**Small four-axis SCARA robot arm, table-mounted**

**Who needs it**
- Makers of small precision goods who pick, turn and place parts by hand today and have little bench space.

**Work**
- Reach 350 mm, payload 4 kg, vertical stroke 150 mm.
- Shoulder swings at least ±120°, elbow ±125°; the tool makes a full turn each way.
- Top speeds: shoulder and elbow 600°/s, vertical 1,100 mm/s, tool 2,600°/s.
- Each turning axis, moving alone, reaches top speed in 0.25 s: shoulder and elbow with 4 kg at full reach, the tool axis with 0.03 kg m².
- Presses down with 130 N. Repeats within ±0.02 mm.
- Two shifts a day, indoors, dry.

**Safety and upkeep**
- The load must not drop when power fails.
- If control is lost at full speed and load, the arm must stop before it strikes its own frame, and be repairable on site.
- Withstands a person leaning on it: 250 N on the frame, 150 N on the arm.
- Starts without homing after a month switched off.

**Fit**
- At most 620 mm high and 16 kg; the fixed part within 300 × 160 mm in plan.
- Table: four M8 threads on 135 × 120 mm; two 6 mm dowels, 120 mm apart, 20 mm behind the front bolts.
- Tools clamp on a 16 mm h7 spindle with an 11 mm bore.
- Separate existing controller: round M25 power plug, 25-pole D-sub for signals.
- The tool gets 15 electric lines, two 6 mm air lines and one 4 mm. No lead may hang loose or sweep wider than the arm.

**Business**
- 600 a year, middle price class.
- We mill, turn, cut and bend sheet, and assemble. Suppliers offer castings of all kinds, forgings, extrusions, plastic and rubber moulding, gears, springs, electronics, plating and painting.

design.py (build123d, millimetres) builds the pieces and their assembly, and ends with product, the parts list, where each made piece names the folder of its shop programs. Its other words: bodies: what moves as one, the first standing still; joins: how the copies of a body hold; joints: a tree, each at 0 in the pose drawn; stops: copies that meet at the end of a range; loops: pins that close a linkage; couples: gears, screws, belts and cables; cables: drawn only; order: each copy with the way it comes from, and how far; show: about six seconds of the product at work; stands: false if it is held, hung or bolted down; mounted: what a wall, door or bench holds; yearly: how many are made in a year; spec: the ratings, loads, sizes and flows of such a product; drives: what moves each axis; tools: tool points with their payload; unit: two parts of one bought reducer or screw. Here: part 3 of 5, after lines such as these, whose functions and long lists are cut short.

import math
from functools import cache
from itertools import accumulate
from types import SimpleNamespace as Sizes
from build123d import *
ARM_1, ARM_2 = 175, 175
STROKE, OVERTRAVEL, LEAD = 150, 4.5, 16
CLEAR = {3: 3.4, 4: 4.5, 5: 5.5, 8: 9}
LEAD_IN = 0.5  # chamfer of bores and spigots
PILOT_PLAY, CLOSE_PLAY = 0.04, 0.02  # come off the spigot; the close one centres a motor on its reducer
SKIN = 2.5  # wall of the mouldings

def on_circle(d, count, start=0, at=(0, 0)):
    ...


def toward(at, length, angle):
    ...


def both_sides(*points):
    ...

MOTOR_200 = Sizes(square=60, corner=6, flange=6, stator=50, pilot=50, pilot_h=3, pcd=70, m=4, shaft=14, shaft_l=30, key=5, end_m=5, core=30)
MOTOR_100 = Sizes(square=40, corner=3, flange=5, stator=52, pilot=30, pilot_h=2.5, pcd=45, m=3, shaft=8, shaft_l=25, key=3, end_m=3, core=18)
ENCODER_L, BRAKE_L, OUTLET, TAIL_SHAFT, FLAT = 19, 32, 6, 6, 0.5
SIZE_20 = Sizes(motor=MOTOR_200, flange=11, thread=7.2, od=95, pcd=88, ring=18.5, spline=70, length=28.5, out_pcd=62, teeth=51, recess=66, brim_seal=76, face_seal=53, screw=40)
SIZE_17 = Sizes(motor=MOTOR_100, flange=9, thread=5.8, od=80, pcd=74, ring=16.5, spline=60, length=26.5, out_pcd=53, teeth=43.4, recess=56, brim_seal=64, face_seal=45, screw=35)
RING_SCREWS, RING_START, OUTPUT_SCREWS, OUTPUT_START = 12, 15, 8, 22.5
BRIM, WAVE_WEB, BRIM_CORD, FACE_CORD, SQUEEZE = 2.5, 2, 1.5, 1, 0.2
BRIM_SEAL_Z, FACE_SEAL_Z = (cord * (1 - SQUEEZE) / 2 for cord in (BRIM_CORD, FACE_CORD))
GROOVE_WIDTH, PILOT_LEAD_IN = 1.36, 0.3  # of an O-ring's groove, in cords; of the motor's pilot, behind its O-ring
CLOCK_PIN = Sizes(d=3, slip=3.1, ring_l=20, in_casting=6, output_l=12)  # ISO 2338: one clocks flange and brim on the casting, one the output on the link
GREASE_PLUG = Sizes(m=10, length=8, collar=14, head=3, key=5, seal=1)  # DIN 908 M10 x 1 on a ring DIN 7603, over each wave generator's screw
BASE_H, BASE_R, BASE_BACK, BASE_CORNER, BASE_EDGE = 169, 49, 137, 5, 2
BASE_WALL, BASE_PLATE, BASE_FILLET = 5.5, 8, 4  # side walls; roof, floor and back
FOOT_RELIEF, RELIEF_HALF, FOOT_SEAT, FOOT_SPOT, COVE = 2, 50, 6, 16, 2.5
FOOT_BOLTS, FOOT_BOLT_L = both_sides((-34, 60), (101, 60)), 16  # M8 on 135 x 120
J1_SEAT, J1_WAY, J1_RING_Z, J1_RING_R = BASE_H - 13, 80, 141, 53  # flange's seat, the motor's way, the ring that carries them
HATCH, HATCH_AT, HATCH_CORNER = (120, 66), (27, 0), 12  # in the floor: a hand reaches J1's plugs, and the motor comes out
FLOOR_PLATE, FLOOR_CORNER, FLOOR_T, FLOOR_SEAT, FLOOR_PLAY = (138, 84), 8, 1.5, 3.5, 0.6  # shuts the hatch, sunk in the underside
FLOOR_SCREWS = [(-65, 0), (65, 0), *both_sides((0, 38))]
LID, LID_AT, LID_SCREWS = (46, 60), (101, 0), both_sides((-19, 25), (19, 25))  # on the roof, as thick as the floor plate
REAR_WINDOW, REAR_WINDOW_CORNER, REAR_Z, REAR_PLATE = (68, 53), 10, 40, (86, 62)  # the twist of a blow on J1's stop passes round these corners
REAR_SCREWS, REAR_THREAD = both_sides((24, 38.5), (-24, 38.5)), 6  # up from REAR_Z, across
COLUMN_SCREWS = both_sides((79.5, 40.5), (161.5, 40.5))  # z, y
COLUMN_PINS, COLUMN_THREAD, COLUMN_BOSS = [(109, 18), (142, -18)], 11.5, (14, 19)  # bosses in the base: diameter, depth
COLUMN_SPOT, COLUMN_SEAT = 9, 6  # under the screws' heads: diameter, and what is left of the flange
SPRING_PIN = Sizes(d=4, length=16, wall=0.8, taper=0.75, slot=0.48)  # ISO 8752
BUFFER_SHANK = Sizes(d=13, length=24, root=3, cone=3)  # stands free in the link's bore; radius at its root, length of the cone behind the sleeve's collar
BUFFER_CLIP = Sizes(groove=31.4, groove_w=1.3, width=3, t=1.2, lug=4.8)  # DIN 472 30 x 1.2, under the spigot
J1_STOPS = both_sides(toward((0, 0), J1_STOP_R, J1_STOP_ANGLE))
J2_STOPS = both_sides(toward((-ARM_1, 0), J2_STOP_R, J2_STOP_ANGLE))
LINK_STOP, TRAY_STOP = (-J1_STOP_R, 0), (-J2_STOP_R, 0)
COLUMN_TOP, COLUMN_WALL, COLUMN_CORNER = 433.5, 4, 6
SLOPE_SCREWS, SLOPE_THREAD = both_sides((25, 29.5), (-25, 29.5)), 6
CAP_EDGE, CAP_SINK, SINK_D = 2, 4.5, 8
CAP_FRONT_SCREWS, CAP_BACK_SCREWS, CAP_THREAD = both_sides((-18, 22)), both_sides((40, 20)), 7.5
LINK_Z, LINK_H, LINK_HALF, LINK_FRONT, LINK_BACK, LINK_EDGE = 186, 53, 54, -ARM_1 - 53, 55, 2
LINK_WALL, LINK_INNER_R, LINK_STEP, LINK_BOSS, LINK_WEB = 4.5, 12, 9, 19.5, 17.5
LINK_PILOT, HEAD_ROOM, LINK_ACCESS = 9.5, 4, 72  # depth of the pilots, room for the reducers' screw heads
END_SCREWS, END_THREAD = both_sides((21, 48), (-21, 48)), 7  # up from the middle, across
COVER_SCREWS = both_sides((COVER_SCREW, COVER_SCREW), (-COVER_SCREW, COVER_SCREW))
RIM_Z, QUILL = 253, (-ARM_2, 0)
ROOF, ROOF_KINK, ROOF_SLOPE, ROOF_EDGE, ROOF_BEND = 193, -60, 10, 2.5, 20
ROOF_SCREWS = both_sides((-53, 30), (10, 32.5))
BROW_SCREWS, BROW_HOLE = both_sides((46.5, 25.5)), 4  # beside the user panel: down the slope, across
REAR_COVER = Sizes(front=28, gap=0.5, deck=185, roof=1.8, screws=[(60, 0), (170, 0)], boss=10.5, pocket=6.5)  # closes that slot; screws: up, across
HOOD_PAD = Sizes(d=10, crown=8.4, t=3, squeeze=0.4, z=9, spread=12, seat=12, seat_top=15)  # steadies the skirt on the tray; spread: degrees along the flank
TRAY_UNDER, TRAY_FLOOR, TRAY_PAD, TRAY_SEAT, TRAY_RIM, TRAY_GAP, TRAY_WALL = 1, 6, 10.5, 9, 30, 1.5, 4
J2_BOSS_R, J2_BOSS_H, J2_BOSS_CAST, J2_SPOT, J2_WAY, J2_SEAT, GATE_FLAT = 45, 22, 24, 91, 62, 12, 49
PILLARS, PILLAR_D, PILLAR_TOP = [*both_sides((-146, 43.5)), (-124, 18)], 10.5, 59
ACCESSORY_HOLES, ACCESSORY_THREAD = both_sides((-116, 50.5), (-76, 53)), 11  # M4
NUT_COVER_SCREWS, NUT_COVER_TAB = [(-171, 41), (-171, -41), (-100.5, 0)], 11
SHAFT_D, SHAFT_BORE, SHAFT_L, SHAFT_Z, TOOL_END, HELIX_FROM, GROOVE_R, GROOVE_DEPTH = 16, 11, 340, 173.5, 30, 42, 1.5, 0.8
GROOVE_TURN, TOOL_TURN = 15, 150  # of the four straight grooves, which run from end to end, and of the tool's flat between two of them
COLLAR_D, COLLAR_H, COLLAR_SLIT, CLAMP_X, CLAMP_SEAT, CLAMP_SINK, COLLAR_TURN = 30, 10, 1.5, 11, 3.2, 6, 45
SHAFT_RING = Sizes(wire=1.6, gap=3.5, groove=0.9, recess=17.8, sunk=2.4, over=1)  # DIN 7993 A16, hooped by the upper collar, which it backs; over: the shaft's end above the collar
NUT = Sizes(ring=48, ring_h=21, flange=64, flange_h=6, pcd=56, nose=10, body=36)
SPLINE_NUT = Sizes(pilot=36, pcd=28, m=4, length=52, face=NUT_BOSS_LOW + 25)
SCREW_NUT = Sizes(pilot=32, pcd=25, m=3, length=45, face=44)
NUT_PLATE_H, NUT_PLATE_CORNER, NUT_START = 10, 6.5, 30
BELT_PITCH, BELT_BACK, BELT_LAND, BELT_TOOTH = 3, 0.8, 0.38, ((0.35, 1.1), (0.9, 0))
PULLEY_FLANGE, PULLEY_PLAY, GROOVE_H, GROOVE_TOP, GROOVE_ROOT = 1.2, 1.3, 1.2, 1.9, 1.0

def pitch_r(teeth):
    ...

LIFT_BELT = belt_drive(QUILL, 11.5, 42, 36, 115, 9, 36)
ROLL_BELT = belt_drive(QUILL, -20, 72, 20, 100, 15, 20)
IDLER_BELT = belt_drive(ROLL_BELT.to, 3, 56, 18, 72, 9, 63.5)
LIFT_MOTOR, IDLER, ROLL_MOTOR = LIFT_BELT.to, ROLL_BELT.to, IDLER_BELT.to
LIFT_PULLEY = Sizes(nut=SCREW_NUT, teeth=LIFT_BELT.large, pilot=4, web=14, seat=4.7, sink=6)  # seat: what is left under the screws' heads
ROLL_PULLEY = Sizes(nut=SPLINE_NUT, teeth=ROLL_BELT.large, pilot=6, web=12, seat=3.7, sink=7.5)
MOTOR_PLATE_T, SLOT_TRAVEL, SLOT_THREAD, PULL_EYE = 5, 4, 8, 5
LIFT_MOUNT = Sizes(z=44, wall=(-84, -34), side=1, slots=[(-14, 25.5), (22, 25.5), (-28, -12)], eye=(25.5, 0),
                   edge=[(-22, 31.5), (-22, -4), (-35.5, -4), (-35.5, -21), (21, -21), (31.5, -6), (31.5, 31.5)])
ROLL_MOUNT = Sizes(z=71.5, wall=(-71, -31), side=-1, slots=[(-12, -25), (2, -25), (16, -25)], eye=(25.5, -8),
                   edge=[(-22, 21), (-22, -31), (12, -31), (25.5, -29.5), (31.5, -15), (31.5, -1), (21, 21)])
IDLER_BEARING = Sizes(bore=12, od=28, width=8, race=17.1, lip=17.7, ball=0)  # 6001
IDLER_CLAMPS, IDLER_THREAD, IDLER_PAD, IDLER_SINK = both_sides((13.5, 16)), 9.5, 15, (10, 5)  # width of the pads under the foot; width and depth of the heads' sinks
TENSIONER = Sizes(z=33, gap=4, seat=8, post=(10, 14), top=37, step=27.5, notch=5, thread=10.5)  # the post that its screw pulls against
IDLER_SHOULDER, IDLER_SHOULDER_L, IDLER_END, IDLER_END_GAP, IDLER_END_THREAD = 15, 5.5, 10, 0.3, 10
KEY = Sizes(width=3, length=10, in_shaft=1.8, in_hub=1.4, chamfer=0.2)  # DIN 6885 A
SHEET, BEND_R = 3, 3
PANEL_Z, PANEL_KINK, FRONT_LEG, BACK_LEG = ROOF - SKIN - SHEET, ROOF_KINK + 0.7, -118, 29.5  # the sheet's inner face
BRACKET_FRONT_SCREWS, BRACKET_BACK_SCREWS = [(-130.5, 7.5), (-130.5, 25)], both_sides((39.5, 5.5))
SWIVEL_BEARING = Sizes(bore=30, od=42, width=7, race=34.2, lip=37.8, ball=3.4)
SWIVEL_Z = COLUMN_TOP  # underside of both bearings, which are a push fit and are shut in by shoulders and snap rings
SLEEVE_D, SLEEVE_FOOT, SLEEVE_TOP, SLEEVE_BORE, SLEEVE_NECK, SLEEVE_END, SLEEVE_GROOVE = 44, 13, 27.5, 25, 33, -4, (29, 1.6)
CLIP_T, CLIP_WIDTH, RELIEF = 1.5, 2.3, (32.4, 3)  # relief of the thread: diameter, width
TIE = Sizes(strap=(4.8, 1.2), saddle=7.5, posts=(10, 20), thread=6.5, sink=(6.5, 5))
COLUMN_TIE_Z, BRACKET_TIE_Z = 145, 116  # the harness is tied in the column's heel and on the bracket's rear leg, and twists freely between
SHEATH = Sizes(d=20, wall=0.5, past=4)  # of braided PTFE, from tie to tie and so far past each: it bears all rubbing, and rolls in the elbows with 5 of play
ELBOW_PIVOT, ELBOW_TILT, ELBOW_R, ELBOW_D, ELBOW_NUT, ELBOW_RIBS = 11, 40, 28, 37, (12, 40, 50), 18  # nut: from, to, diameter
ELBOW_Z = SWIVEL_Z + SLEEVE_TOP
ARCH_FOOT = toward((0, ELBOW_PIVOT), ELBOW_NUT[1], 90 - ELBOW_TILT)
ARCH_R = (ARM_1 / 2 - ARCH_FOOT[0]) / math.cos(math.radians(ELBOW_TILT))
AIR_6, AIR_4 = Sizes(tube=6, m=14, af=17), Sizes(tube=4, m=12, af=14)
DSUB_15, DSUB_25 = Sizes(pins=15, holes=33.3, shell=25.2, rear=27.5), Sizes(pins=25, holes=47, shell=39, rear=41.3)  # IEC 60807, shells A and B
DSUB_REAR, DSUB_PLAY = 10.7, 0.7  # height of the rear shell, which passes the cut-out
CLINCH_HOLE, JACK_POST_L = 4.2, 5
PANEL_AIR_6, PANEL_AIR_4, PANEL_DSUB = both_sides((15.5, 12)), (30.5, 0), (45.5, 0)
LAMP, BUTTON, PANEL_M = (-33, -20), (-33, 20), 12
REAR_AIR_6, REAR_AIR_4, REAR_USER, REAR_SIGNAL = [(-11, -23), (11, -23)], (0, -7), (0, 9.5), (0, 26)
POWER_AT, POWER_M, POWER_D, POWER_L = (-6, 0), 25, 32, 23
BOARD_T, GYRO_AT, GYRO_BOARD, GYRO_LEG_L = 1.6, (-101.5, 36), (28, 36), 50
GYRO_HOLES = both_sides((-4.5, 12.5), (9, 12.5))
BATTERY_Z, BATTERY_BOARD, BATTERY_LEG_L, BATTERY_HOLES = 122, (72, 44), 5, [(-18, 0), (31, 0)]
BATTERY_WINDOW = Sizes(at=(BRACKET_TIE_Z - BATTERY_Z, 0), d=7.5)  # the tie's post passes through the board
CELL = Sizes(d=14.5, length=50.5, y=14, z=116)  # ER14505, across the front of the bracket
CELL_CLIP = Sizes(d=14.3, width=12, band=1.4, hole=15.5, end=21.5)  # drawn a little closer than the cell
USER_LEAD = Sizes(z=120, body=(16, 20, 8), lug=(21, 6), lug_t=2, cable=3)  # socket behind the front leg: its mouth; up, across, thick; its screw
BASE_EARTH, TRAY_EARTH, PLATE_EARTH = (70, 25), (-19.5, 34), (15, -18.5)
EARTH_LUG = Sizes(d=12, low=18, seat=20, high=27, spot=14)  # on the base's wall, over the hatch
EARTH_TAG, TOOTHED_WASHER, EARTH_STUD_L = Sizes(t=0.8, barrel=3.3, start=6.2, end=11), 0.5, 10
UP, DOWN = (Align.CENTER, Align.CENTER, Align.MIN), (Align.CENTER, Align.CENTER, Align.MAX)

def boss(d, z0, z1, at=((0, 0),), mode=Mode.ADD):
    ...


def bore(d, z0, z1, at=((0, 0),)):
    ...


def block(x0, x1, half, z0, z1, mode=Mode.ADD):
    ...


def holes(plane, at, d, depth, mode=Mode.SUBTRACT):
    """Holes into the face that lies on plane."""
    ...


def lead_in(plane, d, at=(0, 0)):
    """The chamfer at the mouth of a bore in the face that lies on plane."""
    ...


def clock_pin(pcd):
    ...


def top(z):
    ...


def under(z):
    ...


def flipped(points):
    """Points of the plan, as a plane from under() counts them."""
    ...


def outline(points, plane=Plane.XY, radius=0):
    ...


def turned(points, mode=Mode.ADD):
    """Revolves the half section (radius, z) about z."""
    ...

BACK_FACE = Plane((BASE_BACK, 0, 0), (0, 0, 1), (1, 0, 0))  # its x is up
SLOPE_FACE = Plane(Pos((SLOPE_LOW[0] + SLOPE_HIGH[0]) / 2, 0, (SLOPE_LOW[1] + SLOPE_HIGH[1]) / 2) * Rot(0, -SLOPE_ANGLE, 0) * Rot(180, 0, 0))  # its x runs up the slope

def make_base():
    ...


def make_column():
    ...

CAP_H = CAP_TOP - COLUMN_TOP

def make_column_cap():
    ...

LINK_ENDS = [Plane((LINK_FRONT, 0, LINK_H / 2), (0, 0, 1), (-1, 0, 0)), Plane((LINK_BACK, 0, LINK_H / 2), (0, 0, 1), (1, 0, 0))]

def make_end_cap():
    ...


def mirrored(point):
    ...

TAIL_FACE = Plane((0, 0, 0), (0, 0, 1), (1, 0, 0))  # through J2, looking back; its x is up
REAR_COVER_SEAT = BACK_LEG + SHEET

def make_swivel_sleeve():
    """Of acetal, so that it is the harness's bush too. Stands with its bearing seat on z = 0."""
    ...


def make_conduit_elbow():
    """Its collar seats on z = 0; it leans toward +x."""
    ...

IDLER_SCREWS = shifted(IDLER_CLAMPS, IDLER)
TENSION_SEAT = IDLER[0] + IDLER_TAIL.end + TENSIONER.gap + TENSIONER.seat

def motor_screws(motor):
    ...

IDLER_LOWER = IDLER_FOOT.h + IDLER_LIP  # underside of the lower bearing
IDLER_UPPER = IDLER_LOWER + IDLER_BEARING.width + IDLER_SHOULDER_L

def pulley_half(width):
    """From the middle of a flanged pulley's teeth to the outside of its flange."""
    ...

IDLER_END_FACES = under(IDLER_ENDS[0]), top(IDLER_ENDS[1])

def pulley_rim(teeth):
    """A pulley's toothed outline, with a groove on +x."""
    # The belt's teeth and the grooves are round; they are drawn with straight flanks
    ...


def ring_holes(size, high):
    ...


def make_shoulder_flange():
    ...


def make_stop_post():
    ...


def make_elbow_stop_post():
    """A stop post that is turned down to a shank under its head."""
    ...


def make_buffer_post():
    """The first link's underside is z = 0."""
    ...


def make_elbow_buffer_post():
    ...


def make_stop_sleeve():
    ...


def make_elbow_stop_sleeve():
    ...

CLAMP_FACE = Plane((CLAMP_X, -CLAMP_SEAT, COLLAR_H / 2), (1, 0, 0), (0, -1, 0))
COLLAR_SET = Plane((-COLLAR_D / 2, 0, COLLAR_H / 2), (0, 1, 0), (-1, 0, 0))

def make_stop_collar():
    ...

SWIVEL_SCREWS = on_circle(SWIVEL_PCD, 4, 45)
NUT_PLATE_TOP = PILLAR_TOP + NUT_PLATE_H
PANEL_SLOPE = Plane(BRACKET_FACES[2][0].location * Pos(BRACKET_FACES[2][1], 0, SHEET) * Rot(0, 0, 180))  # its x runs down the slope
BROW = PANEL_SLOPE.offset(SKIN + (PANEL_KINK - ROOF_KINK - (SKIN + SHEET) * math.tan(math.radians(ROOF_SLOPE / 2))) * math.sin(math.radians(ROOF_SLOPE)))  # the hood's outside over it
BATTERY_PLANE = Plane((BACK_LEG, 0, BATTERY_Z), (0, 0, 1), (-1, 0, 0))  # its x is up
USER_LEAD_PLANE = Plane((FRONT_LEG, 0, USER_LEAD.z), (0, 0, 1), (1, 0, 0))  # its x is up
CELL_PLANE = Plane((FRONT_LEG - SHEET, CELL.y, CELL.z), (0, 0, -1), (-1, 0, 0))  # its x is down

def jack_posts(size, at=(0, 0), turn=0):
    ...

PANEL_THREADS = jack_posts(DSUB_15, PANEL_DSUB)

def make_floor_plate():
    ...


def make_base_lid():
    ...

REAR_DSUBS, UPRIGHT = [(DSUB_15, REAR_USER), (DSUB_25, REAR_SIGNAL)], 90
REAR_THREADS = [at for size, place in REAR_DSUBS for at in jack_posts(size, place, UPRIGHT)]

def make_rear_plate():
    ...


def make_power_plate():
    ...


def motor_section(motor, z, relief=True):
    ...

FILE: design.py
def make_stator(motor):
    half = motor.square / 2
    with BuildPart() as stator:
        extrude(motor_section(motor, 0, False), -motor.flange)
        extrude(motor_section(motor, 0), -motor.stator)
        boss(motor.pilot - CLOSE_PLAY, 0, motor.pilot_h)
        chamfer(stator.edges().group_by(Axis.Z)[-1], LEAD_IN)
        block(half - 1, half + OUTLET, 7, -motor.stator + 2, -motor.stator + 18)  # keyed socket for the power lead
        bore(CLEAR[motor.m], -motor.flange, 0, motor_screws(motor))
        bore(motor.core + 1, -motor.stator + 8, -motor.flange - 4)
        bore(motor.shaft + 0.06, -motor.stator, motor.pilot_h)
    return stator.part


def make_rotor(motor, keyed=True, braked=False):
    r = (motor.shaft - 0.01) / 2
    with BuildPart() as rotor:
        boss(2 * r, -motor.stator, motor.shaft_l)
        chamfer(rotor.edges().group_by(Axis.Z)[-1], LEAD_IN)
        boss(motor.core, -motor.stator + 8.1, -motor.flange - 4.1)
        boss(TAIL_SHAFT, -motor.stator - braked * BRAKE_L - ENCODER_L + 7, -motor.stator)
        boss(24, -motor.stator - braked * BRAKE_L - 11, -motor.stator - braked * BRAKE_L - 10)  # code disc
        if keyed:
            block(r - 1, r + 0.4 * motor.key, motor.key / 2 - 0.01, motor.shaft_l - 14, motor.shaft_l - 1)
            holes(top(motor.shaft_l), [(0, 0)], motor.end_m, 12)
        else:
            block(motor.shaft / 2 - FLAT, motor.shaft, r, motor.pilot_h + 0.5, motor.shaft_l, Mode.SUBTRACT)
    return rotor.part


def make_encoder(motor):
    """Its face on z = 0."""
    half = motor.square / 2
    with BuildPart() as encoder:
        extrude(motor_section(motor, 0), -ENCODER_L)
        block(half - 1, half + OUTLET, 6, -ENCODER_L + 2, -3)  # keyed socket for the encoder lead
        bore(26, -ENCODER_L + 3, -3)
        bore(TAIL_SHAFT + 0.06, -3, 0)
    return encoder.part


def make_brake(motor):
    """Coil body, springs and armature plate; its face on z = 0."""
    half = motor.square / 2
    with BuildPart() as brake:
        extrude(motor_section(motor, 0), -BRAKE_L)
        block(half - 1, half + OUTLET, 5, -BRAKE_L + 6, -BRAKE_L + 16)
        bore(30, -9, -4)
        bore(TAIL_SHAFT + 1, -BRAKE_L, 0)
    return brake.part


def make_brake_disc():
    with BuildPart() as disc:
        boss(29, -8.95, -4.05)
        bore(TAIL_SHAFT, -BRAKE_L, 0)
    return disc.part


def seal_groove(bore_d, cord, z, way):
    r, half, deep = (bore_d + cord) / 2, GROOVE_WIDTH * cord / 2, cord * (1 - SQUEEZE)
    turned([(r - half, z), (r + half, z), (r + half, z + way * deep), (r - half, z + way * deep)], Mode.SUBTRACT)


def make_flexspline(size):
    r, outer = size.teeth / 2, (size.od - PILOT_PLAY) / 2
    with BuildPart() as flexspline:
        turned([(r - 0.7, size.length - 1.5), (r - 0.7, BRIM - 0.5), (size.recess / 2, BRIM - 0.5), (size.recess / 2, 0), (outer - LEAD_IN, 0), (outer, LEAD_IN), (outer, BRIM),
                (r - 0.3, BRIM), (r - 0.3, size.length - 11), (r, size.length - 10), (r, size.length - 1.5)])
        ring_holes(size, BRIM)
    return flexspline.part


def roller_track(size, play):
    """The V in which the crossed rollers run, from below."""
    r, z = size.spline / 2 + play, BRIM + 7
    return [(r, z - 3.5), (r + 3.5, z), (r, z + 3.5)]


def make_outer_ring(size):
    r, outer = size.spline / 2 + 0.03, (size.od - PILOT_PLAY) / 2
    with BuildPart() as ring:
        turned([(r, BRIM), *roller_track(size, 0.03), (r, size.ring - 2.5), (r + 3, size.ring - 2.5), (r + 3, size.ring), (outer - LEAD_IN, size.ring), (outer, size.ring - LEAD_IN), (outer, BRIM)])
        ring_holes(size, size.ring)
    return ring.part


def make_lip_seal(size):
    r = size.spline / 2
    with BuildPart() as seal:
        turned([(r + 3.03, size.ring - 2.5), (r + 3.03, size.ring), (r + 0.8, size.ring), (r - 0.01, size.ring - 2), (r + 0.6, size.ring - 2.2), (r + 1.4, size.ring - 0.8), (r + 2, size.ring - 0.8), (r + 2, size.ring - 2.5)])
    return seal.part


def make_circular_spline(size):
    """With the bearing's inner ring and rollers."""
    r, inner = (size.spline - PILOT_PLAY) / 2, size.teeth / 2
    with BuildPart() as spline:
        turned([(inner + 1.5, BRIM + 0.5), (r, BRIM + 0.5), *roller_track(size, -PILOT_PLAY / 2), (r, size.length - LEAD_IN), (r - LEAD_IN, size.length),
                (inner + 0.05, size.length), (inner + 0.05, size.length - 10), (inner + 1.5, size.length - 11.5)])
        seal_groove(size.face_seal, FACE_CORD, size.length, -1)
        holes(top(size.length), on_circle(size.out_pcd, OUTPUT_SCREWS, OUTPUT_START), 4, 10)
        holes(top(size.length), clock_pin(size.out_pcd), CLOCK_PIN.slip, 5)
    return spline.part


def shaft_end(size):
    return size.motor.shaft_l - size.flange


def make_wave_generator(size):
    """With its flexible bearing and its Oldham hub."""
    motor, r, end = size.motor, size.teeth / 2 - 0.75, shaft_end(size)
    hub, high, low = motor.shaft / 2 + 5, size.length - 2.5, size.length - 9.5
    with BuildPart() as generator:
        turned([(0, end - 15), (hub, end - 15), (hub, low), (r - 5, low), (r - 5, low + 1.5), (r - 1.2, low + 1.5), (r - 1.2, low), (r, low), (r, high), (r - 1.2, high), (r - 1.2, high - 1.5),
                (r - 5, high - 1.5), (r - 5, high), (hub - 3, high), (hub - 3, end + WAVE_WEB), (0, end + WAVE_WEB)])
        bore(motor.shaft, 0, end)
        lead_in(under(end - 15), motor.shaft)
        block(0, motor.shaft / 2 + 0.4 * motor.key + 0.2, motor.key / 2, 0, end, Mode.SUBTRACT)
        bore(CLEAR[motor.end_m], 0, size.length)
    return generator.part


# ================================================================ Bought: ball screw spline
SPLINE_GROOVES = on_circle(SHAFT_D + 2 * (GROOVE_R - GROOVE_DEPTH), 4, GROOVE_TURN)
TOP_COLLAR_Z = SHAFT_L - SHAFT_RING.over - COLLAR_H
SHAFT_RING_Z = TOP_COLLAR_Z + COLLAR_H - SHAFT_RING.sunk + SHAFT_RING.wire / 2
NUT_RACES = [(0, 0, NUT.nose + 5), (0, 0, NUT.nose + NUT.ring_h - 5)]  # two rows of balls between nut and ring


def make_shaft():
    r, reach = SHAFT_D / 2 - 0.005, SHAFT_D / 2 + GROOVE_R - GROOVE_DEPTH
    with BuildPart() as turn:
        with BuildSketch(Plane.XZ):
            with Locations((reach, 0)):
                Circle(GROOVE_R - 0.1)
        sweep(path=Helix(LEAD, LEAD, reach, mode=Mode.PRIVATE), is_frenet=True)
    with BuildPart() as shaft:
        turned([(SHAFT_BORE / 2, 0), (r - LEAD_IN, 0), (r, LEAD_IN), (r, SHAFT_L - LEAD_IN), (r - LEAD_IN, SHAFT_L), (SHAFT_BORE / 2, SHAFT_L)])
        with Locations((0, 0, SHAFT_RING_Z)):
            Torus((SHAFT_D - SHAFT_RING.wire) / 2 + SHAFT_RING.groove, SHAFT_RING.groove, mode=Mode.SUBTRACT)
        with Locations(Rot(0, 0, TOOL_TURN)):
            block(SHAFT_D / 2 - 1, SHAFT_D, r, 10, 20, Mode.SUBTRACT)  # the tool's flat
            with Locations(Plane((-r - 0.2, 0, 15), z_dir=(1, 0, 0))):  # the tool's conical seat
                Cone(1.7, 0, 1.7, align=UP, mode=Mode.SUBTRACT)
        bore(2 * GROOVE_R, 0, SHAFT_L, SPLINE_GROOVES)
        for z in range(HELIX_FROM, TOP_COLLAR_Z - LEAD + 2, LEAD):
            add(Pos(0, 0, z) * Rot(0, 0, 150) * turn.part, mode=Mode.SUBTRACT, clean=False)
    return shaft.part


def make_nut_ring():
    """A nut's support bearing, about the nut's nose on z = 0"""
    r, low, high = (NUT.ring - PILOT_PLAY) / 2, NUT.nose, NUT.nose + NUT.ring_h
    with BuildPart() as ring:
        turned([(NUT.body / 2 + 1.5, low), (r - LEAD_IN, low), (r, low + LEAD_IN), (r, high - NUT.flange_h), (NUT.flange / 2, high - NUT.flange_h), (NUT.flange / 2, high), (NUT.body / 2 + 1.5, high)])
        with Locations(*NUT_RACES):
            Torus(NUT.body / 2 + 0.8, 2.03, mode=Mode.SUBTRACT)
        bore(CLEAR[4], 0, high, on_circle(NUT.pcd, 6, NUT_START))
    return ring.part


def make_nut(size, splined):
    """Its nose, which takes the pulley, on z = 0"""
    r = (size.pilot - PILOT_PLAY) / 2
    with BuildPart() as nut:
        turned([(0, 0), (r - LEAD_IN, 0), (r, LEAD_IN), (r, NUT.nose - 1), (NUT.body / 2, NUT.nose), (NUT.body / 2, size.length - 14), (15.5, size.length - 14), (15.5, size.length), (0, size.length)])
        with Locations(*NUT_RACES):
            Torus(NUT.body / 2 + 0.8, 2)
        bore(SHAFT_D + 0.05, 0, size.length)
        lead_in(under(0), SHAFT_D + 0.05)
        if splined:  # the rows of balls that run in the straight grooves; this nut hangs nose up
            boss(2 * GROOVE_R - 0.05, 5, size.length - 5, flipped(SPLINE_GROOVES))
        holes(under(0), on_circle(size.pcd, 6), size.m, 8)
    return nut.part


# ================================================================ Bought: belts and flanged pulleys
def belt_point(drive, run, out):
    """The point that lies run along the pitch line, clockwise from where it leaves the large pulley, and out beyond it."""
    large, small, lean = pitch_r(drive.large), pitch_r(drive.small), drive.lean
    straight, wrap = drive.span * math.cos(lean), small * (math.pi - 2 * lean)
    run %= drive.teeth * BELT_PITCH
    if run < straight:
        return (large + out) * math.sin(lean) + run * math.cos(lean), (large + out) * math.cos(lean) - run * math.sin(lean)
    if run < straight + wrap:
        return toward((drive.span, 0), small + out, 90 - math.degrees(lean + (run - straight) / small))
    if (run := run - straight - wrap) < straight:
        return drive.span + (small + out) * math.sin(lean) - run * math.cos(lean), -(small + out) * math.cos(lean) - run * math.sin(lean)
    return toward((0, 0), large + out, math.degrees(lean - (run - straight) / large) - 90)


def first_tooth(drive, large_turn):
    """How far along the belt its first tooth lies, when the large pulley stands at large_turn."""
    return math.radians(90 - math.degrees(drive.lean) + drive.angle - large_turn) * pitch_r(drive.large) % BELT_PITCH


def small_turn(drive, large_turn):
    """The turn of the small pulley at which its grooves take the teeth."""
    run = (first_tooth(drive, large_turn) - drive.span * math.cos(drive.lean)) % BELT_PITCH
    return (90 + drive.angle - math.degrees(drive.lean + run / pitch_r(drive.small))) % (360 / drive.small)


def make_belt(drive, large_turn=0):
    tooth = [(-u, -BELT_LAND - h) for u, h in BELT_TOOTH[::-1]] + [(u, -BELT_LAND - h) for u, h in BELT_TOOTH]
    inside = [belt_point(drive, first_tooth(drive, large_turn) + k * BELT_PITCH + u, out) for k in range(drive.teeth) for u, out in tooth]
    leaves, meets = (belt_point(drive, run, BELT_BACK) for run in (0, drive.span * math.cos(drive.lean)))
    with BuildPart() as belt:
        with BuildLine() as back:
            Line(leaves, meets)
            ThreePointArc(meets, (drive.span + pitch_r(drive.small) + BELT_BACK, 0), mirrored(meets))
            Line(mirrored(meets), mirrored(leaves))
            ThreePointArc(mirrored(leaves), (-pitch_r(drive.large) - BELT_BACK, 0), leaves)
        extrude(Pos(0, 0, -drive.width / 2) * Face(back.wire(), [Wire.make_polygon(inside)]), drive.width, dir=(0, 0, 1))
    return belt.part


PULLEY_HUB, PULLEY_HUB_L, HUB_SCREW_TURNS = 15, 5.4, (0, 90)


def set_screw_z(width):
    return pulley_half(width) + PULLEY_HUB_L / 2


def make_flanged_pulley(teeth, width, keyed=False):
    """The middle of its teeth on z = 0. A motor's has its hub above; the idler's are keyed, and have none."""
    half = pulley_half(width)
    with BuildPart() as pulley:
        extrude(pulley_rim(teeth), half - PULLEY_FLANGE, both=True)
        boss(2 * pitch_r(teeth) + 3.5, -half, PULLEY_FLANGE - half)
        boss(2 * pitch_r(teeth) + 3.5, half - PULLEY_FLANGE, half)
        if keyed:
            bore(IDLER_END, -half, half)
            block(-IDLER_END / 2 - KEY.in_hub, 0, KEY.width / 2, -half, half, Mode.SUBTRACT)
        else:
            boss(PULLEY_HUB, half, half + PULLEY_HUB_L)
            bore(MOTOR_100.shaft, -half, half + PULLEY_HUB_L)
            for turn in HUB_SCREW_TURNS:
                holes(Plane((*toward((0, 0), PULLEY_HUB / 2, turn), set_screw_z(width)), z_dir=toward((0, 0), 1, turn)), [(0, 0)], 3, PULLEY_HUB / 2)
    return pulley.part


# ================================================================ Bought: standard parts
def socket(z, af, depth):
    with BuildPart(mode=Mode.PRIVATE) as key:
        with BuildSketch(top(z)):
            RegularPolygon(af / 2, 6, major_radius=False)
        extrude(amount=-depth)
    add(key.part, mode=Mode.SUBTRACT)


def shank(m, length):
    return [(0, -length), (0.38 * m, -length), (m / 2, 0.12 * m - length), (m / 2, 0)]


@cache
def make_cap_screw(m, length):
    """ISO 4762"""
    head, key = {3: (5.5, 2.5), 4: (7, 3), 5: (8.5, 4), 8: (13, 6)}[m]
    with BuildPart() as screw:
        turned([*shank(m, length), (head / 2, 0), (head / 2, 0.9 * m), (head / 2 - 0.09 * m, m), (0, m)])
        socket(m, key, 0.55 * m)
    return screw.part


@cache
def make_button_screw(m, length):
    """ISO 7380"""
    head, key, high = {3: 5.7, 4: 7.6, 5: 9.5}[m], {3: 2, 4: 2.5, 5: 3}[m], 0.55 * m
    with BuildPart() as screw:
        with BuildSketch(Plane.XZ):
            with BuildLine():
                Polyline((0.22 * head, high), (0, high), *shank(m, length), (head / 2, 0), (head / 2, 0.15 * high))
                RadiusArc((0.22 * head, high), (head / 2, 0.15 * high), 0.6 * head)
            make_face()
        revolve(axis=Axis.Z)
        socket(high, key, 0.6 * high)
    return screw.part


@cache
def make_set_screw(m, length):
    """ISO 4026"""
    with BuildPart() as screw:
        turned([*shank(m, length), (0, 0)])
        socket(0, m / 2, 0.5 * m)
    return screw.part


def ring(inner, outer, high):
    with BuildPart() as plain:
        boss(outer, 0, high)
        bore(inner, 0, high)
    return plain.part


def make_washer():
    """ISO 7089 M4"""
    return ring(4.3, 9, WASHER)


def make_large_washer():
    """ISO 7093 M4"""
    return ring(4.3, 12, LARGE_WASHER)


@cache
def make_dowel(d, length):
    """ISO 2338"""
    with BuildPart() as pin:
        boss(d, 0, length)
        chamfer(pin.edges().filter_by(GeomType.CIRCLE), d / 10)
    return pin.part


def make_grease_plug():
    """DIN 908; its collar bears on z = 0."""
    plug = GREASE_PLUG
    with BuildPart() as screw_plug:
        turned([*shank(plug.m, plug.length), (plug.collar / 2, 0), (plug.collar / 2, plug.head - LEAD_IN), (plug.collar / 2 - LEAD_IN, plug.head), (0, plug.head)])
        socket(plug.head, plug.key, plug.key)
    return screw_plug.part


def make_plug_seal():
    return ring(GREASE_PLUG.m + 0.2, GREASE_PLUG.collar, GREASE_PLUG.seal)


def make_shaft_ring():
    gap = math.degrees(2 * math.asin(SHAFT_RING.gap / SHAFT_D))
    with BuildPart() as wire_ring:
        Torus(SHAFT_D / 2, SHAFT_RING.wire / 2, major_angle=360 - gap, rotation=(0, 0, gap / 2))
    return wire_ring.part


def make_toothed_washer():
    """DIN 6798 A 4.3, drawn down"""
    with BuildPart() as washer:
        add(ring(4.3, 8, TOOTHED_WASHER))
        with PolarLocations(4, 11):
            Box(1.6, 0.4, TOOTHED_WASHER, align=UP, mode=Mode.SUBTRACT)
    return washer.part


def make_hexagon_nut():
    """ISO 4032 M4"""
    with BuildPart() as nut:
        with BuildSketch():
            RegularPolygon(3.5, 6, major_radius=False)
        extrude(amount=3.2)
        turned([(2, 0), (3.5, 0), (4.1, 0.45), (4.1, 2.75), (3.5, 3.2), (2, 3.2)], Mode.INTERSECT)
    return nut.part


def make_key():
    with BuildPart() as key:
        with BuildSketch():
            SlotOverall(KEY.length, KEY.width)
        extrude(amount=KEY.width)
        chamfer(key.edges().filter_by(Plane.XY), KEY.chamfer)
    return key.part


def make_spring_pin():
    """As it sits in its hole."""
    pin = SPRING_PIN
    with BuildPart() as tube:
        boss(pin.d, -pin.length, 0)
        chamfer(tube.edges().filter_by(GeomType.CIRCLE), pin.taper, pin.wall / 2)
        bore(pin.d - 2 * pin.wall, -pin.length, 0)
        block(0, pin.d, pin.slot / 2, -pin.length, 0, Mode.SUBTRACT)
    return tube.part


def make_o_ring(bore_d, cord):
    with BuildPart() as seal:
        Torus((bore_d + cord) / 2, cord / 2)
    return seal.part


def make_bearing_ring(size, inner):
    with BuildPart() as race:
        add(ring(size.bore, size.race, size.width) if inner else ring(size.lip, size.od, size.width))
        if size.ball:  # the balls go with the inner ring
            with Locations((0, 0, size.width / 2)):
                Torus((size.bore + size.od) / 4, size.ball / 2 + 0.02 * (not inner), mode=Mode.ADD if inner else Mode.SUBTRACT)
    return race.part


def make_snap_ring():
    with BuildPart() as clip:
        add(ring(SLEEVE_GROOVE[0], SLEEVE_GROOVE[0] + 2 * CLIP_WIDTH, CLIP_T))
        block(0, SLEEVE_D, 2, 0, CLIP_T, Mode.SUBTRACT)
    return clip.part


def make_circlip(groove, width, thick, lug):
    """DIN 472"""
    r = groove / 2
    with BuildPart() as clip:
        with BuildSketch():
            Circle(r)
            Circle(r - width, mode=Mode.SUBTRACT)
            with PolarLocations(r - lug / 2, 2, -90 - 230 / r, 460 / r, endpoint=True):
                Circle(lug / 2)
                Circle(0.2 * lug, mode=Mode.SUBTRACT)
            Rectangle(4, 2 * r, align=(Align.CENTER, Align.MAX), mode=Mode.SUBTRACT)
        extrude(amount=thick)
    return clip.part


def make_clinch_stud():
    """Self-clinching stud M4"""
    with BuildPart() as stud:
        boss(4, 0, EARTH_STUD_L)
        chamfer(stud.edges().group_by(Axis.Z)[-1], 0.45)
    return stud.part


def make_clinch_standoff():
    """Self-clinching standoff M3"""
    return ring(3, CLINCH_HOLE, SHEET + BATTERY_LEG_L)


def make_hood_pad():
    """Self-adhesive; it sticks with z = 0."""
    with BuildPart() as pad:
        Cone(HOOD_PAD.crown / 2, HOOD_PAD.d / 2, HOOD_PAD.t, align=DOWN)
    return pad.part


def make_harness_tie():
    """Drawn shut round the harness, which runs along x; its saddle stands on z = 0."""
    (width, thick), centre = TIE.strap, TIE.saddle + SHEATH.d / 2
    with BuildPart() as tie:
        block(-4, 4, 7, 0, TIE.saddle + 2)
        holes(Plane((width / 2, 0, centre), z_dir=(1, 0, 0)), [(0, 0)], SHEATH.d + 2 * thick, width, Mode.ADD)
        with Locations((0, SHEATH.d / 2 + 2.5, centre)):
            Box(7, 5, 7)  # ratchet head
        holes(Plane((width, 0, centre), z_dir=(1, 0, 0)), [(0, 0)], SHEATH.d, 2 * width)
        bore(3, 0, TIE.thread)
    return tie.part


CELL_AXIS = CELL_CLIP.band + CELL_CLIP.d / 2


def make_cell_clip():
    """Its lower leg lies on z = 0, and the cell along y."""
    clip = CELL_CLIP
    side = Plane((0, clip.width / 2, CELL_AXIS), z_dir=(0, 1, 0))
    with BuildPart() as band:
        holes(side, [(0, 0)], clip.d + 2 * clip.band, clip.width, Mode.ADD)
        block(0, clip.end, clip.width / 2, 0, 2 * clip.band)
        fillet(band.edges().filter_by(Axis.Z).group_by(Axis.X)[-1], 0.4 * clip.width)
        holes(side, [(0, 0)], clip.d, clip.width)
        bore(5.3, 0, 2 * clip.band, [(clip.hole, 0)])
    return band.part


def make_backup_cell():
    """About its middle; the lead leaves its top."""
    with BuildPart() as cell:
        boss(CELL.d, -CELL.length / 2, CELL.length / 2)
        fillet(cell.edges().filter_by(GeomType.CIRCLE), 0.8)
    return cell.part


def make_user_lead():
    """The socket at the end of the user panel's short lead. It lies on z = 0, and its mouth looks along -x."""
    (long, wide, thick), (x, y) = USER_LEAD.body, USER_LEAD.lug
    with BuildPart() as lead:
        block(0, long, wide / 2, 0, thick)
        with BuildSketch():
            SlotCenterPoint((long, y), (x, y), 7)
        extrude(amount=USER_LEAD.lug_t)
        block(0, 6, wide / 2 - 1, 1, thick - 1, Mode.SUBTRACT)
        block(0, 6, 1, thick - 2, thick - 1)  # key
        bore(3.2, 0, USER_LEAD.lug_t, [(x, y)])
    return lead.part


STANDOFF_STUD, STANDOFF_THREAD, WASHER, LARGE_WASHER = 6, 10, 0.8, 1


@cache
def make_standoff(length):
    """Male-female, M3"""
    with BuildPart() as standoff:
        with BuildSketch():
            RegularPolygon(5.5 / 2, 6, major_radius=False)
        extrude(amount=length)
        boss(3, -STANDOFF_STUD, 0)
        holes(top(length), [(0, 0)], 3, min(STANDOFF_THREAD, length - 1.5))
    return standoff.part


# ================================================================ Bought: fittings and connectors, each with the panel's front on z = 0
AIR_HEX, AIR_TOP, AIR_BELOW, PANEL_NUT_H = 6, 13, 12, 3


def make_air_union(size):
    with BuildPart() as union:
        with BuildSketch():
            RegularPolygon(size.af / 2, 6, major_radius=False)
        extrude(amount=AIR_HEX)
        boss(size.m - 2, 0, AIR_TOP)
        boss(size.m, -AIR_BELOW, 0)
        bore(size.tube + 0.1, -AIR_BELOW, AIR_TOP)
        bore(size.tube + 2.1, AIR_TOP - 6, AIR_TOP)
        bore(size.tube + 3.1, AIR_TOP - 6, AIR_TOP - 3)
    return union.part


def make_release_collar(size):
    r, neck = size.m / 2, size.tube / 2 + 1
    with BuildPart() as collar:
        turned([(neck - 0.9, AIR_TOP - 5.9), (neck, AIR_TOP - 5.9), (neck + 0.5, AIR_TOP - 3), (neck, AIR_TOP - 3), (neck, AIR_TOP + 1), (r - 2, AIR_TOP + 1), (r, AIR_TOP + 2.5), (r, AIR_TOP + 5),
                (r - 1, AIR_TOP + 6), (neck - 0.9, AIR_TOP + 6)])
    return collar.part


def make_panel_nut(m, af):
    with BuildPart() as nut:
        with BuildSketch(top(-SHEET)):
            RegularPolygon(af / 2, 6, major_radius=False)
            Circle(m / 2, mode=Mode.SUBTRACT)
        extrude(amount=-PANEL_NUT_H)
    return nut.part


DSUB_FLANGE, DSUB_BELOW = 1, 9


def make_dsub(size):
    with BuildPart() as dsub:
        with BuildSketch():
            RectangleRounded(12.5, size.holes + 6, 1.5)
        extrude(amount=DSUB_FLANGE)
        extrude(outline(both_sides((-4, size.shell / 2))[::-1] + both_sides((4, size.shell / 2 - 1.4)), radius=2), 6, dir=(0, 0, 1))
        with BuildSketch():  # rear shell
            RectangleRounded(DSUB_REAR, size.rear, 2.5)
        extrude(amount=-DSUB_BELOW)
        for x, count in ((-1.4, size.pins // 2 + 1), (1.4, size.pins // 2)):
            bore(1.1, 2, 6, [(x, 2.76 * (k - (count - 1) / 2)) for k in range(count)])
        bore(3.1, 0, DSUB_FLANGE, jack_posts(size))
    return dsub.part


PANEL_BARREL = 16


def make_lamp():
    with BuildPart() as lamp:
        boss(16, 0, 15)
        fillet(lamp.edges().group_by(Axis.Z)[-1], 6)
        boss(PANEL_M, -PANEL_BARREL, 0)
    return lamp.part


def make_release_button():
    with BuildPart() as button:
        boss(14, 0, 2)
        boss(9, 0, 3.5)
        chamfer(button.edges().group_by(Axis.Z)[-1], LEAD_IN)
        boss(PANEL_M, -PANEL_BARREL, 0)
    return button.part


def make_earth_tag():
    """Its wire leaves along +x."""
    tag = EARTH_TAG
    with BuildPart() as ring_tag:
        boss(8, 0, tag.t)
        block(0, tag.start + 0.6, 1.4, 0, tag.t)
        holes(Plane((tag.end, 0, tag.barrel / 2 + 0.05), z_dir=(1, 0, 0)), [(0, 0)], tag.barrel, tag.end - tag.start, Mode.ADD)
        bore(4.3, 0, tag.t)
    return ring_tag.part


POWER_BELOW = 9


def make_power_socket():
    r = POWER_D / 2
    with BuildPart() as power:
        turned([(0, -POWER_BELOW), (POWER_M / 2, -POWER_BELOW), (POWER_M / 2, 0), (r, 0), (r, POWER_L - 9), (r - 1.5, POWER_L - 4), (r - 4.5, POWER_L), (r - 6, POWER_L), (r - 6, POWER_L - 12), (0, POWER_L - 12)])
        boss(1.6, POWER_L - 12, POWER_L - 3, on_circle(14, 10) + on_circle(5.5, 4, 45))
        block(r - 7.5, r - 5, 1, POWER_L - 12, POWER_L - 1)  # key
    return power.part


# ================================================================ Places
TABLE_Z = FOOT_BOLT_L - FOOT_SEAT  # the table's top; the tips of the foot bolts, screwed into it, lie on z = 0
TABLE, FLIP = Pos(0, 0, TABLE_Z), Rot(180, 0, 0)
LINK, HEAD = TABLE * Pos(0, 0, LINK_Z), TABLE * Pos(-ARM_1, 0, RIM_Z)
J1_UNIT, J2_UNIT = TABLE * Pos(0, 0, J1_SEAT + SIZE_20.flange), HEAD * Pos(0, 0, J2_SEAT - SIZE_17.flange) * FLIP
J1_MOTOR, J2_MOTOR = J1_UNIT * Pos(0, 0, -SIZE_20.flange), J2_UNIT * Pos(0, 0, -SIZE_17.flange)
J2_STATOR, J2_ENCODER = J2_MOTOR * Rot(0, 0, 180), J2_MOTOR * Pos(0, 0, -MOTOR_100.stator) * Rot(0, 0, 90)  # their sockets look forward and to the near side
LIFT_PLATE_AT, ROLL_PLATE_AT = HEAD * Pos(*LIFT_MOTOR, LIFT_MOUNT.z), HEAD * Pos(*ROLL_MOTOR, ROLL_MOUNT.z)
J3_MOTOR, J4_MOTOR = (plate * Pos(0, 0, MOTOR_PLATE_T) * FLIP for plate in (LIFT_PLATE_AT, ROLL_PLATE_AT))
SPLINE_NUT_AT, SCREW_NUT_AT = HEAD * Pos(*QUILL, SPLINE_NUT.face) * FLIP, HEAD * Pos(*QUILL, SCREW_NUT.face)
SHAFT_AT = TABLE * Pos(-ARM_1 - ARM_2, 0, SHAFT_Z)
COLLARS = [SHAFT_AT * Pos(0, 0, z) * Rot(0, 0, COLLAR_TURN) for z in (TOOL_END, TOP_COLLAR_Z)]
IDLER_AT = HEAD * Pos(*IDLER, TRAY_SEAT)
IDLER_BEARINGS = [IDLER_AT * Pos(0, 0, z) for z in (IDLER_LOWER, IDLER_UPPER)]
LIFT_TURN, IDLER_TURN = small_turn(LIFT_BELT, 0), small_turn(ROLL_BELT, 0)
IDLER_SHAFT_AT = IDLER_BEARINGS[0] * Rot(0, 0, IDLER_TURN)
ROLL_TURN = small_turn(IDLER_BELT, IDLER_TURN)
J3_PULLEY, J4_PULLEY = HEAD * Pos(*LIFT_MOTOR, LIFT_BELT.z) * Rot(0, 0, LIFT_TURN) * FLIP, HEAD * Pos(*ROLL_MOTOR, IDLER_BELT.z) * Rot(0, 0, ROLL_TURN) * FLIP
IDLER_SMALL, IDLER_LARGE = HEAD * Pos(*IDLER, ROLL_BELT.z) * Rot(0, 0, IDLER_TURN), HEAD * Pos(*IDLER, IDLER_BELT.z) * Rot(0, 0, IDLER_TURN)
SWIVELS = [TABLE * Pos(x, 0, SWIVEL_Z) for x in (0, -ARM_1)]
ELBOWS = [TABLE * Pos(0, 0, ELBOW_Z) * Rot(0, 0, 180), TABLE * Pos(-ARM_1, 0, ELBOW_Z)]
ARCH_Z = ELBOW_Z + ARCH_FOOT[1] - ARCH_R * math.sin(math.radians(ELBOW_TILT))

CAP_AT, END_CAPS = TABLE * Pos(0, 0, COLUMN_TOP), [LINK * face.location for face in LINK_ENDS]
SHOULDER_COVER_AT, ELBOW_COVER_AT = LINK * Pos(0, 0, LINK_H), LINK * Pos(-ARM_1, 0, 0) * FLIP
REAR, SLOPE = TABLE * BACK_FACE.location * Pos(REAR_Z, 0, SHEET), TABLE * SLOPE_FACE.location * Pos(0, 0, SHEET)  # the plates' fronts
PANEL, PANEL_FLAT = HEAD * PANEL_SLOPE.location, HEAD * Pos(0, 0, PANEL_Z + SHEET)
GYRO, BATTERY = HEAD * Pos(*GYRO_AT, TRAY_SEAT + GYRO_LEG_L), HEAD * BATTERY_PLANE.location * Pos(0, 0, BATTERY_LEG_L)
REAR_COVER_AT, EARTH_STUD = HEAD * TAIL_FACE.location, SLOPE * Pos(*PLATE_EARTH) * FLIP
FLOOR_AT, CELL_CLIP_AT, USER_LEAD_AT = TABLE * Pos(*HATCH_AT, FLOOR_SEAT - FLOOR_T), HEAD * CELL_PLANE.location, HEAD * USER_LEAD_PLANE.location
CELL_AT, BASE_LID_AT = CELL_CLIP_AT * Pos(0, 0, CELL_AXIS) * Rot(90, 0, 0), TABLE * Pos(*LID_AT, BASE_H)
EARTH_SEATS = [TABLE * Pos(*BASE_EARTH, EARTH_LUG.seat) * FLIP, HEAD * Pos(*TRAY_EARTH, J2_BOSS_H), EARTH_STUD * Pos(0, 0, SHEET) * Rot(0, 0, -90)]
EARTH_TAGS = [seat * Pos(0, 0, TOOTHED_WASHER) for seat in EARTH_SEATS]


def above(frame, z, points=((0, 0),)):
    return [frame * Pos(x, y, z) for x, y in points]


def below(frame, z, points=((0, 0),)):
    return [place * FLIP for place in above(frame, z, points)]


def belt_place(drive):
    return HEAD * Pos(*drive.at, drive.z) * Rot(0, 0, drive.angle)


def behind(motor, depth):
    return motor * Pos(0, 0, -depth)


STOP_POSTS, ELBOW_STOP_POSTS = above(TABLE, BASE_H, J1_STOPS), above(LINK, LINK_H, J2_STOPS)
BUFFER_AT, ELBOW_BUFFER_AT = LINK * Pos(*LINK_STOP) * FLIP, HEAD * Pos(*TRAY_STOP) * FLIP
REAR_UNIONS = above(REAR, 0, [*REAR_AIR_6, REAR_AIR_4])
PANEL_UNIONS = above(PANEL, 0, [*PANEL_AIR_6, PANEL_AIR_4])
UNIONS_6, UNIONS_4 = [*REAR_UNIONS[:2], *PANEL_UNIONS[:2]], [REAR_UNIONS[2], PANEL_UNIONS[2] * Rot(0, 0, 30)]
USER_SOCKETS = [REAR * Pos(*REAR_USER) * Rot(0, 0, UPRIGHT), PANEL * Pos(*PANEL_DSUB)]
SIGNAL_SOCKET, POWER_SOCKET = REAR * Pos(*REAR_SIGNAL) * Rot(0, 0, UPRIGHT), SLOPE * Pos(*POWER_AT)
JACK_POSTS = [*above(REAR, DSUB_FLANGE, REAR_THREADS), *above(PANEL, DSUB_FLANGE, PANEL_THREADS)]
LAMP_AT, BUTTON_AT = above(PANEL_FLAT, 0, [LAMP, BUTTON])
TIE_WALLS = [TABLE * BACK_FACE.location * Pos(COLUMN_TIE_Z, 0, BASE_PLATE), HEAD * BATTERY_PLANE.location * Pos(*BATTERY_WINDOW.at)]
TIES = [wall * Pos(0, 0, post) for wall, post in zip(TIE_WALLS, TIE.posts)]
SLOT_WASHERS = [*below(HEAD, TRAY_UNDER + IDLER_SINK[1], IDLER_SCREWS), *above(LIFT_PLATE_AT, MOTOR_PLATE_T, LIFT_MOUNT.slots), *above(ROLL_PLATE_AT, MOTOR_PLATE_T, ROLL_MOUNT.slots)]
TENSION_WASHER = HEAD * Pos(TENSION_SEAT, IDLER[1], TENSIONER.z) * Rot(0, 90, 0)
IDLER_WASHERS = [IDLER_SHAFT_AT * face.offset(IDLER_END_GAP).location for face in IDLER_END_FACES]
UNITS = [(J1_UNIT, SIZE_20), (J2_UNIT, SIZE_17)]
REDUCER_PINS = [unit * Pos(*clock_pin(size.pcd)[0], -size.flange - CLOCK_PIN.in_casting) for unit, size in UNITS]
LINK_FLOORS = [unit * Pos(0, 0, size.length + LINK_WEB - LINK_PILOT) for unit, size in UNITS]  # of the pockets under the first link's covers
OUTPUT_PINS = [floor * Pos(*clock_pin(size.out_pcd)[0], -CLOCK_PIN.output_l) for floor, (_, size) in zip(LINK_FLOORS, UNITS)]

# ================================================================ Screws
# All but the covers' and the earth screws are set with thread locker.
CAP, BUTTON_HEAD, SET = "ISO4762", "ISO7380", "ISO4026"


def screw(standard, m, length, places, bright=False):
    return Sizes(standard=standard, m=m, length=length, places=places, bright=bright)


def unit_screws(name, unit, size, motor_l, wave_l):
    motor = size.motor
    return {
        f"{name} motor screw": screw(CAP, motor.m, motor_l, below(unit, -size.flange - motor.flange, motor_screws(motor))),
        f"{name} ring screw": screw(CAP, 3, size.screw, above(unit, size.ring, on_circle(size.pcd, RING_SCREWS, RING_START))),
        f"{name} wave screw": screw(BUTTON_HEAD, motor.end_m, wave_l, above(unit, shaft_end(size) + WAVE_WEB)),
        f"{name} output screw": screw(CAP, 4, 16, above(unit, size.length + LINK_WEB - LINK_PILOT, on_circle(size.out_pcd, OUTPUT_SCREWS, OUTPUT_START)))}


def pulley_screws(nut, size):
    return screw(CAP, size.nut.m, 10, below(nut, -size.seat, on_circle(size.nut.pcd, 6)))


def hub_screws(length, reach, turn):
    """A set screw in each motor's pulley, whose tip lies at reach from the axis."""
    return screw(SET, 3, length, [pulley * Rot(0, 0, turn) * Pos(reach + length, 0, set_screw_z(belt.width)) * Rot(0, 90, 0) for pulley, belt in ((J3_PULLEY, LIFT_BELT), (J4_PULLEY, IDLER_BELT))])


SCREWS = {
    **unit_screws("J1", J1_UNIT, SIZE_20, 12, 10), **unit_screws("J2", J2_UNIT, SIZE_17, 10, 8),
    "Foot bolt": screw(CAP, 8, FOOT_BOLT_L, above(TABLE, FOOT_SEAT, FOOT_BOLTS)),
    "Column screw": screw(CAP, 5, 16, above(TABLE * BACK_FACE.location, COLUMN_SEAT, COLUMN_SCREWS)),
    "Cap front screw": screw(CAP, 4, 12, above(CAP_AT, CAP_H - CAP_SINK, CAP_FRONT_SCREWS)),
    "Cap rear screw": screw(CAP, 4, 16, above(CAP_AT, CAP_H, CAP_BACK_SCREWS), bright=True),
    "Rear plate screw": screw(BUTTON_HEAD, 3, 8, above(REAR, 0, REAR_SCREWS)),
    "Power plate screw": screw(CAP, 3, 8, above(SLOPE, 0, SLOPE_SCREWS)),
    "Earth screw": screw(CAP, 4, 6, [tag * Pos(0, 0, EARTH_TAG.t) for tag in EARTH_TAGS[:2]]),
    "Floor screw": screw(BUTTON_HEAD, 3, 6, below(FLOOR_AT, 0, FLOOR_SCREWS)),
    "Lid screw": screw(BUTTON_HEAD, 3, 6, above(BASE_LID_AT, FLOOR_T, LID_SCREWS)),
    "End cap screw": screw(CAP, 3, 8, [place for cap in END_CAPS for place in above(cap, SKIN, END_SCREWS)], bright=True),
    "Cover screw": screw(CAP, 3, 8, [*above(SHOULDER_COVER_AT, SKIN, COVER_SCREWS), *above(ELBOW_COVER_AT, SKIN, COVER_SCREWS)], bright=True),
    "Screw nut screw": screw(CAP, 4, 16, above(SCREW_NUT_AT, NUT.nose + NUT.ring_h, on_circle(NUT.pcd, 6, NUT_START))),
    "Spline nut screw": screw(CAP, 4, 16, above(SPLINE_NUT_AT, NUT.nose + NUT.ring_h, on_circle(NUT.pcd, 6, NUT_START))),
    "Lift pulley screw": pulley_screws(SCREW_NUT_AT, LIFT_PULLEY),
    "Roll pulley screw": pulley_screws(SPLINE_NUT_AT, ROLL_PULLEY),
    "Pillar screw": screw(CAP, 4, 16, above(HEAD, NUT_PLATE_TOP, PILLARS[:2])),
    "Sunk pillar screw": screw(CAP, 4, 12, above(HEAD, NUT_PLATE_TOP - CAP_SINK, PILLARS[2:])),
    "Slot screw": screw(CAP, 4, 12, [washer * Pos(0, 0, WASHER) for washer in SLOT_WASHERS]),
    "Tension screw": screw(CAP, 4, 20, above(TENSION_WASHER, WASHER)),
    "Idler screw": screw(BUTTON_HEAD, 4, 10, [washer * Pos(0, 0, LARGE_WASHER) for washer in IDLER_WASHERS]),
    "Belt motor screw": screw(CAP, 3, 10, [place for motor in (J3_MOTOR, J4_MOTOR) for place in below(motor, -MOTOR_100.flange, motor_screws(MOTOR_100))]),
    "Flat screw": hub_screws(4, MOTOR_100.shaft / 2 - FLAT, HUB_SCREW_TURNS[0]),
    "Hub screw": hub_screws(3, MOTOR_100.shaft / 2, HUB_SCREW_TURNS[1]),
    "Collar clamp screw": screw(CAP, 3, 10, [collar * CLAMP_FACE.location for collar in COLLARS]),
    "Collar set screw": screw(SET, 4, 6, [collar * COLLAR_SET.location * Pos(0, 0, 6 - (COLLAR_D - SHAFT_D) / 2) for collar in COLLARS]),
    "Gyro screw": screw(CAP, 3, 6, above(GYRO, BOARD_T, GYRO_HOLES)),
    "Battery board screw": screw(CAP, 3, 6, above(BATTERY, BOARD_T, BATTERY_HOLES)),
    "Bracket screw": screw(CAP, 4, 8, [*above(HEAD, NUT_PLATE_TOP + SHEET, BRACKET_FRONT_SCREWS), *above(HEAD, J2_BOSS_H + SHEET, BRACKET_BACK_SCREWS)]),
    "Swivel screw": screw(BUTTON_HEAD, 3, 8, above(PANEL_FLAT, 0, SWIVEL_SCREWS)),
    "Tie screw": screw(CAP, 3, 8, [wall * Pos(0, 0, -SHEET) * FLIP for wall in TIE_WALLS]),
    "Cell clip screw": screw(BUTTON_HEAD, 5, 6, above(CELL_CLIP_AT, 2 * CELL_CLIP.band, [(CELL_CLIP.hole, 0)])),
    "User lead screw": screw(CAP, 3, 6, above(USER_LEAD_AT, USER_LEAD.lug_t, [USER_LEAD.lug])),
    "Hood screw": screw(BUTTON_HEAD, 3, 6, [*above(HEAD, ROOF, ROOF_SCREWS), *above(HEAD * BROW.location, 0, BROW_SCREWS)], bright=True),
    "Rear cover screw": screw(BUTTON_HEAD, 3, 6, above(REAR_COVER_AT, REAR_COVER_SEAT + SKIN, REAR_COVER.screws)),
    "Nut cover screw": screw(CAP, 3, 8, below(HEAD, TRAY_UNDER - SKIN, NUT_COVER_SCREWS)),
    "Blanking screw": screw(BUTTON_HEAD, 4, 6, below(HEAD, TRAY_UNDER, ACCESSORY_HOLES[:2])),
}


def screws(name):
    size = SCREWS[name]
    piece = {CAP: make_cap_screw, BUTTON_HEAD: make_button_screw, SET: make_set_screw}[size.standard](size.m, size.length)
    return [(place, piece) for place in size.places]


if __name__ == "__main__":
    small_stator, small_encoder, plain_rotor = make_stator(MOTOR_100), make_encoder(MOTOR_100), make_rotor(MOTOR_100, keyed=False)
    nut_ring, post, collar, end_cap = make_nut_ring(), make_stop_post(), make_stop_collar(), make_end_cap()
    sleeve, elbow, washer, tag, dsub = make_swivel_sleeve(), make_conduit_elbow(), make_washer(), make_earth_tag(), make_dsub(DSUB_15)
    union_6, union_4, nut_14, nut_12 = make_air_union(AIR_6), make_air_union(AIR_4), make_panel_nut(AIR_6.m, AIR_6.af), make_panel_nut(PANEL_M, AIR_4.af)
    release_6, release_4, clip = make_release_collar(AIR_6), make_release_collar(AIR_4), make_snap_ring()
    idler_inner, idler_outer = (make_bearing_ring(IDLER_BEARING, inner) for inner in (True, False))
    swivel_inner, swivel_outer = (make_bearing_ring(SWIVEL_BEARING, inner) for inner in (True, False))
    assembly = Compound(children=[
        TABLE * make_base(),  # Base-1
        FLOOR_AT * make_floor_plate(),  # Floor plate-1
        BASE_LID_AT * make_base_lid(),  # Base lid-1
        TABLE * make_column(),  # Column-1
        *[place * make_spring_pin() for place in above(TABLE * BACK_FACE.location, SPRING_PIN.length / 2, COLUMN_PINS)],  # Column pin
        CAP_AT * make_column_cap(),  # Column cap-1
        REAR * Pos(0, 0, -SHEET) * make_rear_plate(),  # Rear plate-1
        SLOPE * Pos(0, 0, -SHEET) * make_power_plate(),  # Power plate-1
        POWER_SOCKET * make_power_socket(),  # Power socket-1
        POWER_SOCKET * Rot(0, 0, 30) * make_panel_nut(POWER_M, 30),  # Power socket nut-1
        SIGNAL_SOCKET * make_dsub(DSUB_25),  # Signal socket-1
        *[place * dsub for place in USER_SOCKETS],  # User socket
        *[place * make_standoff(JACK_POST_L) for place in JACK_POSTS],  # Jack post
        *[place * union_6 for place in UNIONS_6],  # Air union 6
        *[place * union_4 for place in UNIONS_4],  # Air union 4
        *[place * release_6 for place in UNIONS_6[0::2]],  # White release ring
        *[place * release_6 for place in UNIONS_6[1::2]],  # Blue release ring
        *[place * release_4 for place in UNIONS_4],  # Small release ring
        *[place * nut_14 for place in UNIONS_6],  # Panel nut M14
        *[place * nut_12 for place in [*UNIONS_4, BUTTON_AT]],  # Panel nut M12
        *[place * tag for place in EARTH_TAGS],  # Earth tag
        *[place * make_toothed_washer() for place in EARTH_SEATS],  # Earth washer
        EARTH_STUD * make_clinch_stud(),  # Earth stud-1
        EARTH_TAGS[2] * Pos(0, 0, EARTH_TAG.t) * make_hexagon_nut(),  # Earth nut-1
        *[place * post for place in STOP_POSTS],  # Stop post
        *[place * make_elbow_stop_post() for place in ELBOW_STOP_POSTS],  # Elbow stop post
        BUFFER_AT * make_buffer_post(),  # Buffer post-1
        BUFFER_AT * Pos(0, 0, -BUFFER_SHANK.length) * Rot(0, 0, -90) * make_circlip(BUFFER_CLIP.groove, BUFFER_CLIP.width, BUFFER_CLIP.t, BUFFER_CLIP.lug),  # Buffer circlip-1
        BUFFER_AT * make_stop_sleeve(),  # Stop sleeve-1
        ELBOW_BUFFER_AT * make_elbow_buffer_post(),  # Elbow buffer post-1
        ELBOW_BUFFER_AT * make_elbow_stop_sleeve(),  # Elbow stop sleeve-1

        J1_MOTOR * make_shoulder_flange(),  # Shoulder flange-1
        J1_MOTOR * make_stator(MOTOR_200),  # J1 stator-1
        J1_MOTOR * Pos(0, 0, FACE_SEAL_Z) * make_o_ring(MOTOR_200.pilot, FACE_CORD),  # J1 motor O-ring-1
        J1_MOTOR * make_rotor(MOTOR_200),  # J1 rotor-1
        behind(J1_MOTOR, MOTOR_200.stator) * make_encoder(MOTOR_200),  # J1 encoder-1
        J1_UNIT * make_flexspline(SIZE_20),  # J1 flexspline-1
        J1_UNIT * make_outer_ring(SIZE_20),  # J1 bearing ring-1
        J1_UNIT * make_lip_seal(SIZE_20),  # J1 lip seal-1
        J1_UNIT * make_circular_spline(SIZE_20),  # J1 circular spline-1
        J1_UNIT * make_wave_generator(SIZE_20),  # J1 wave generator-1
        J1_UNIT * Pos(0, 0, -BRIM_SEAL_Z) * make_o_ring(SIZE_20.brim_seal, BRIM_CORD),  # J1 brim O-ring-1
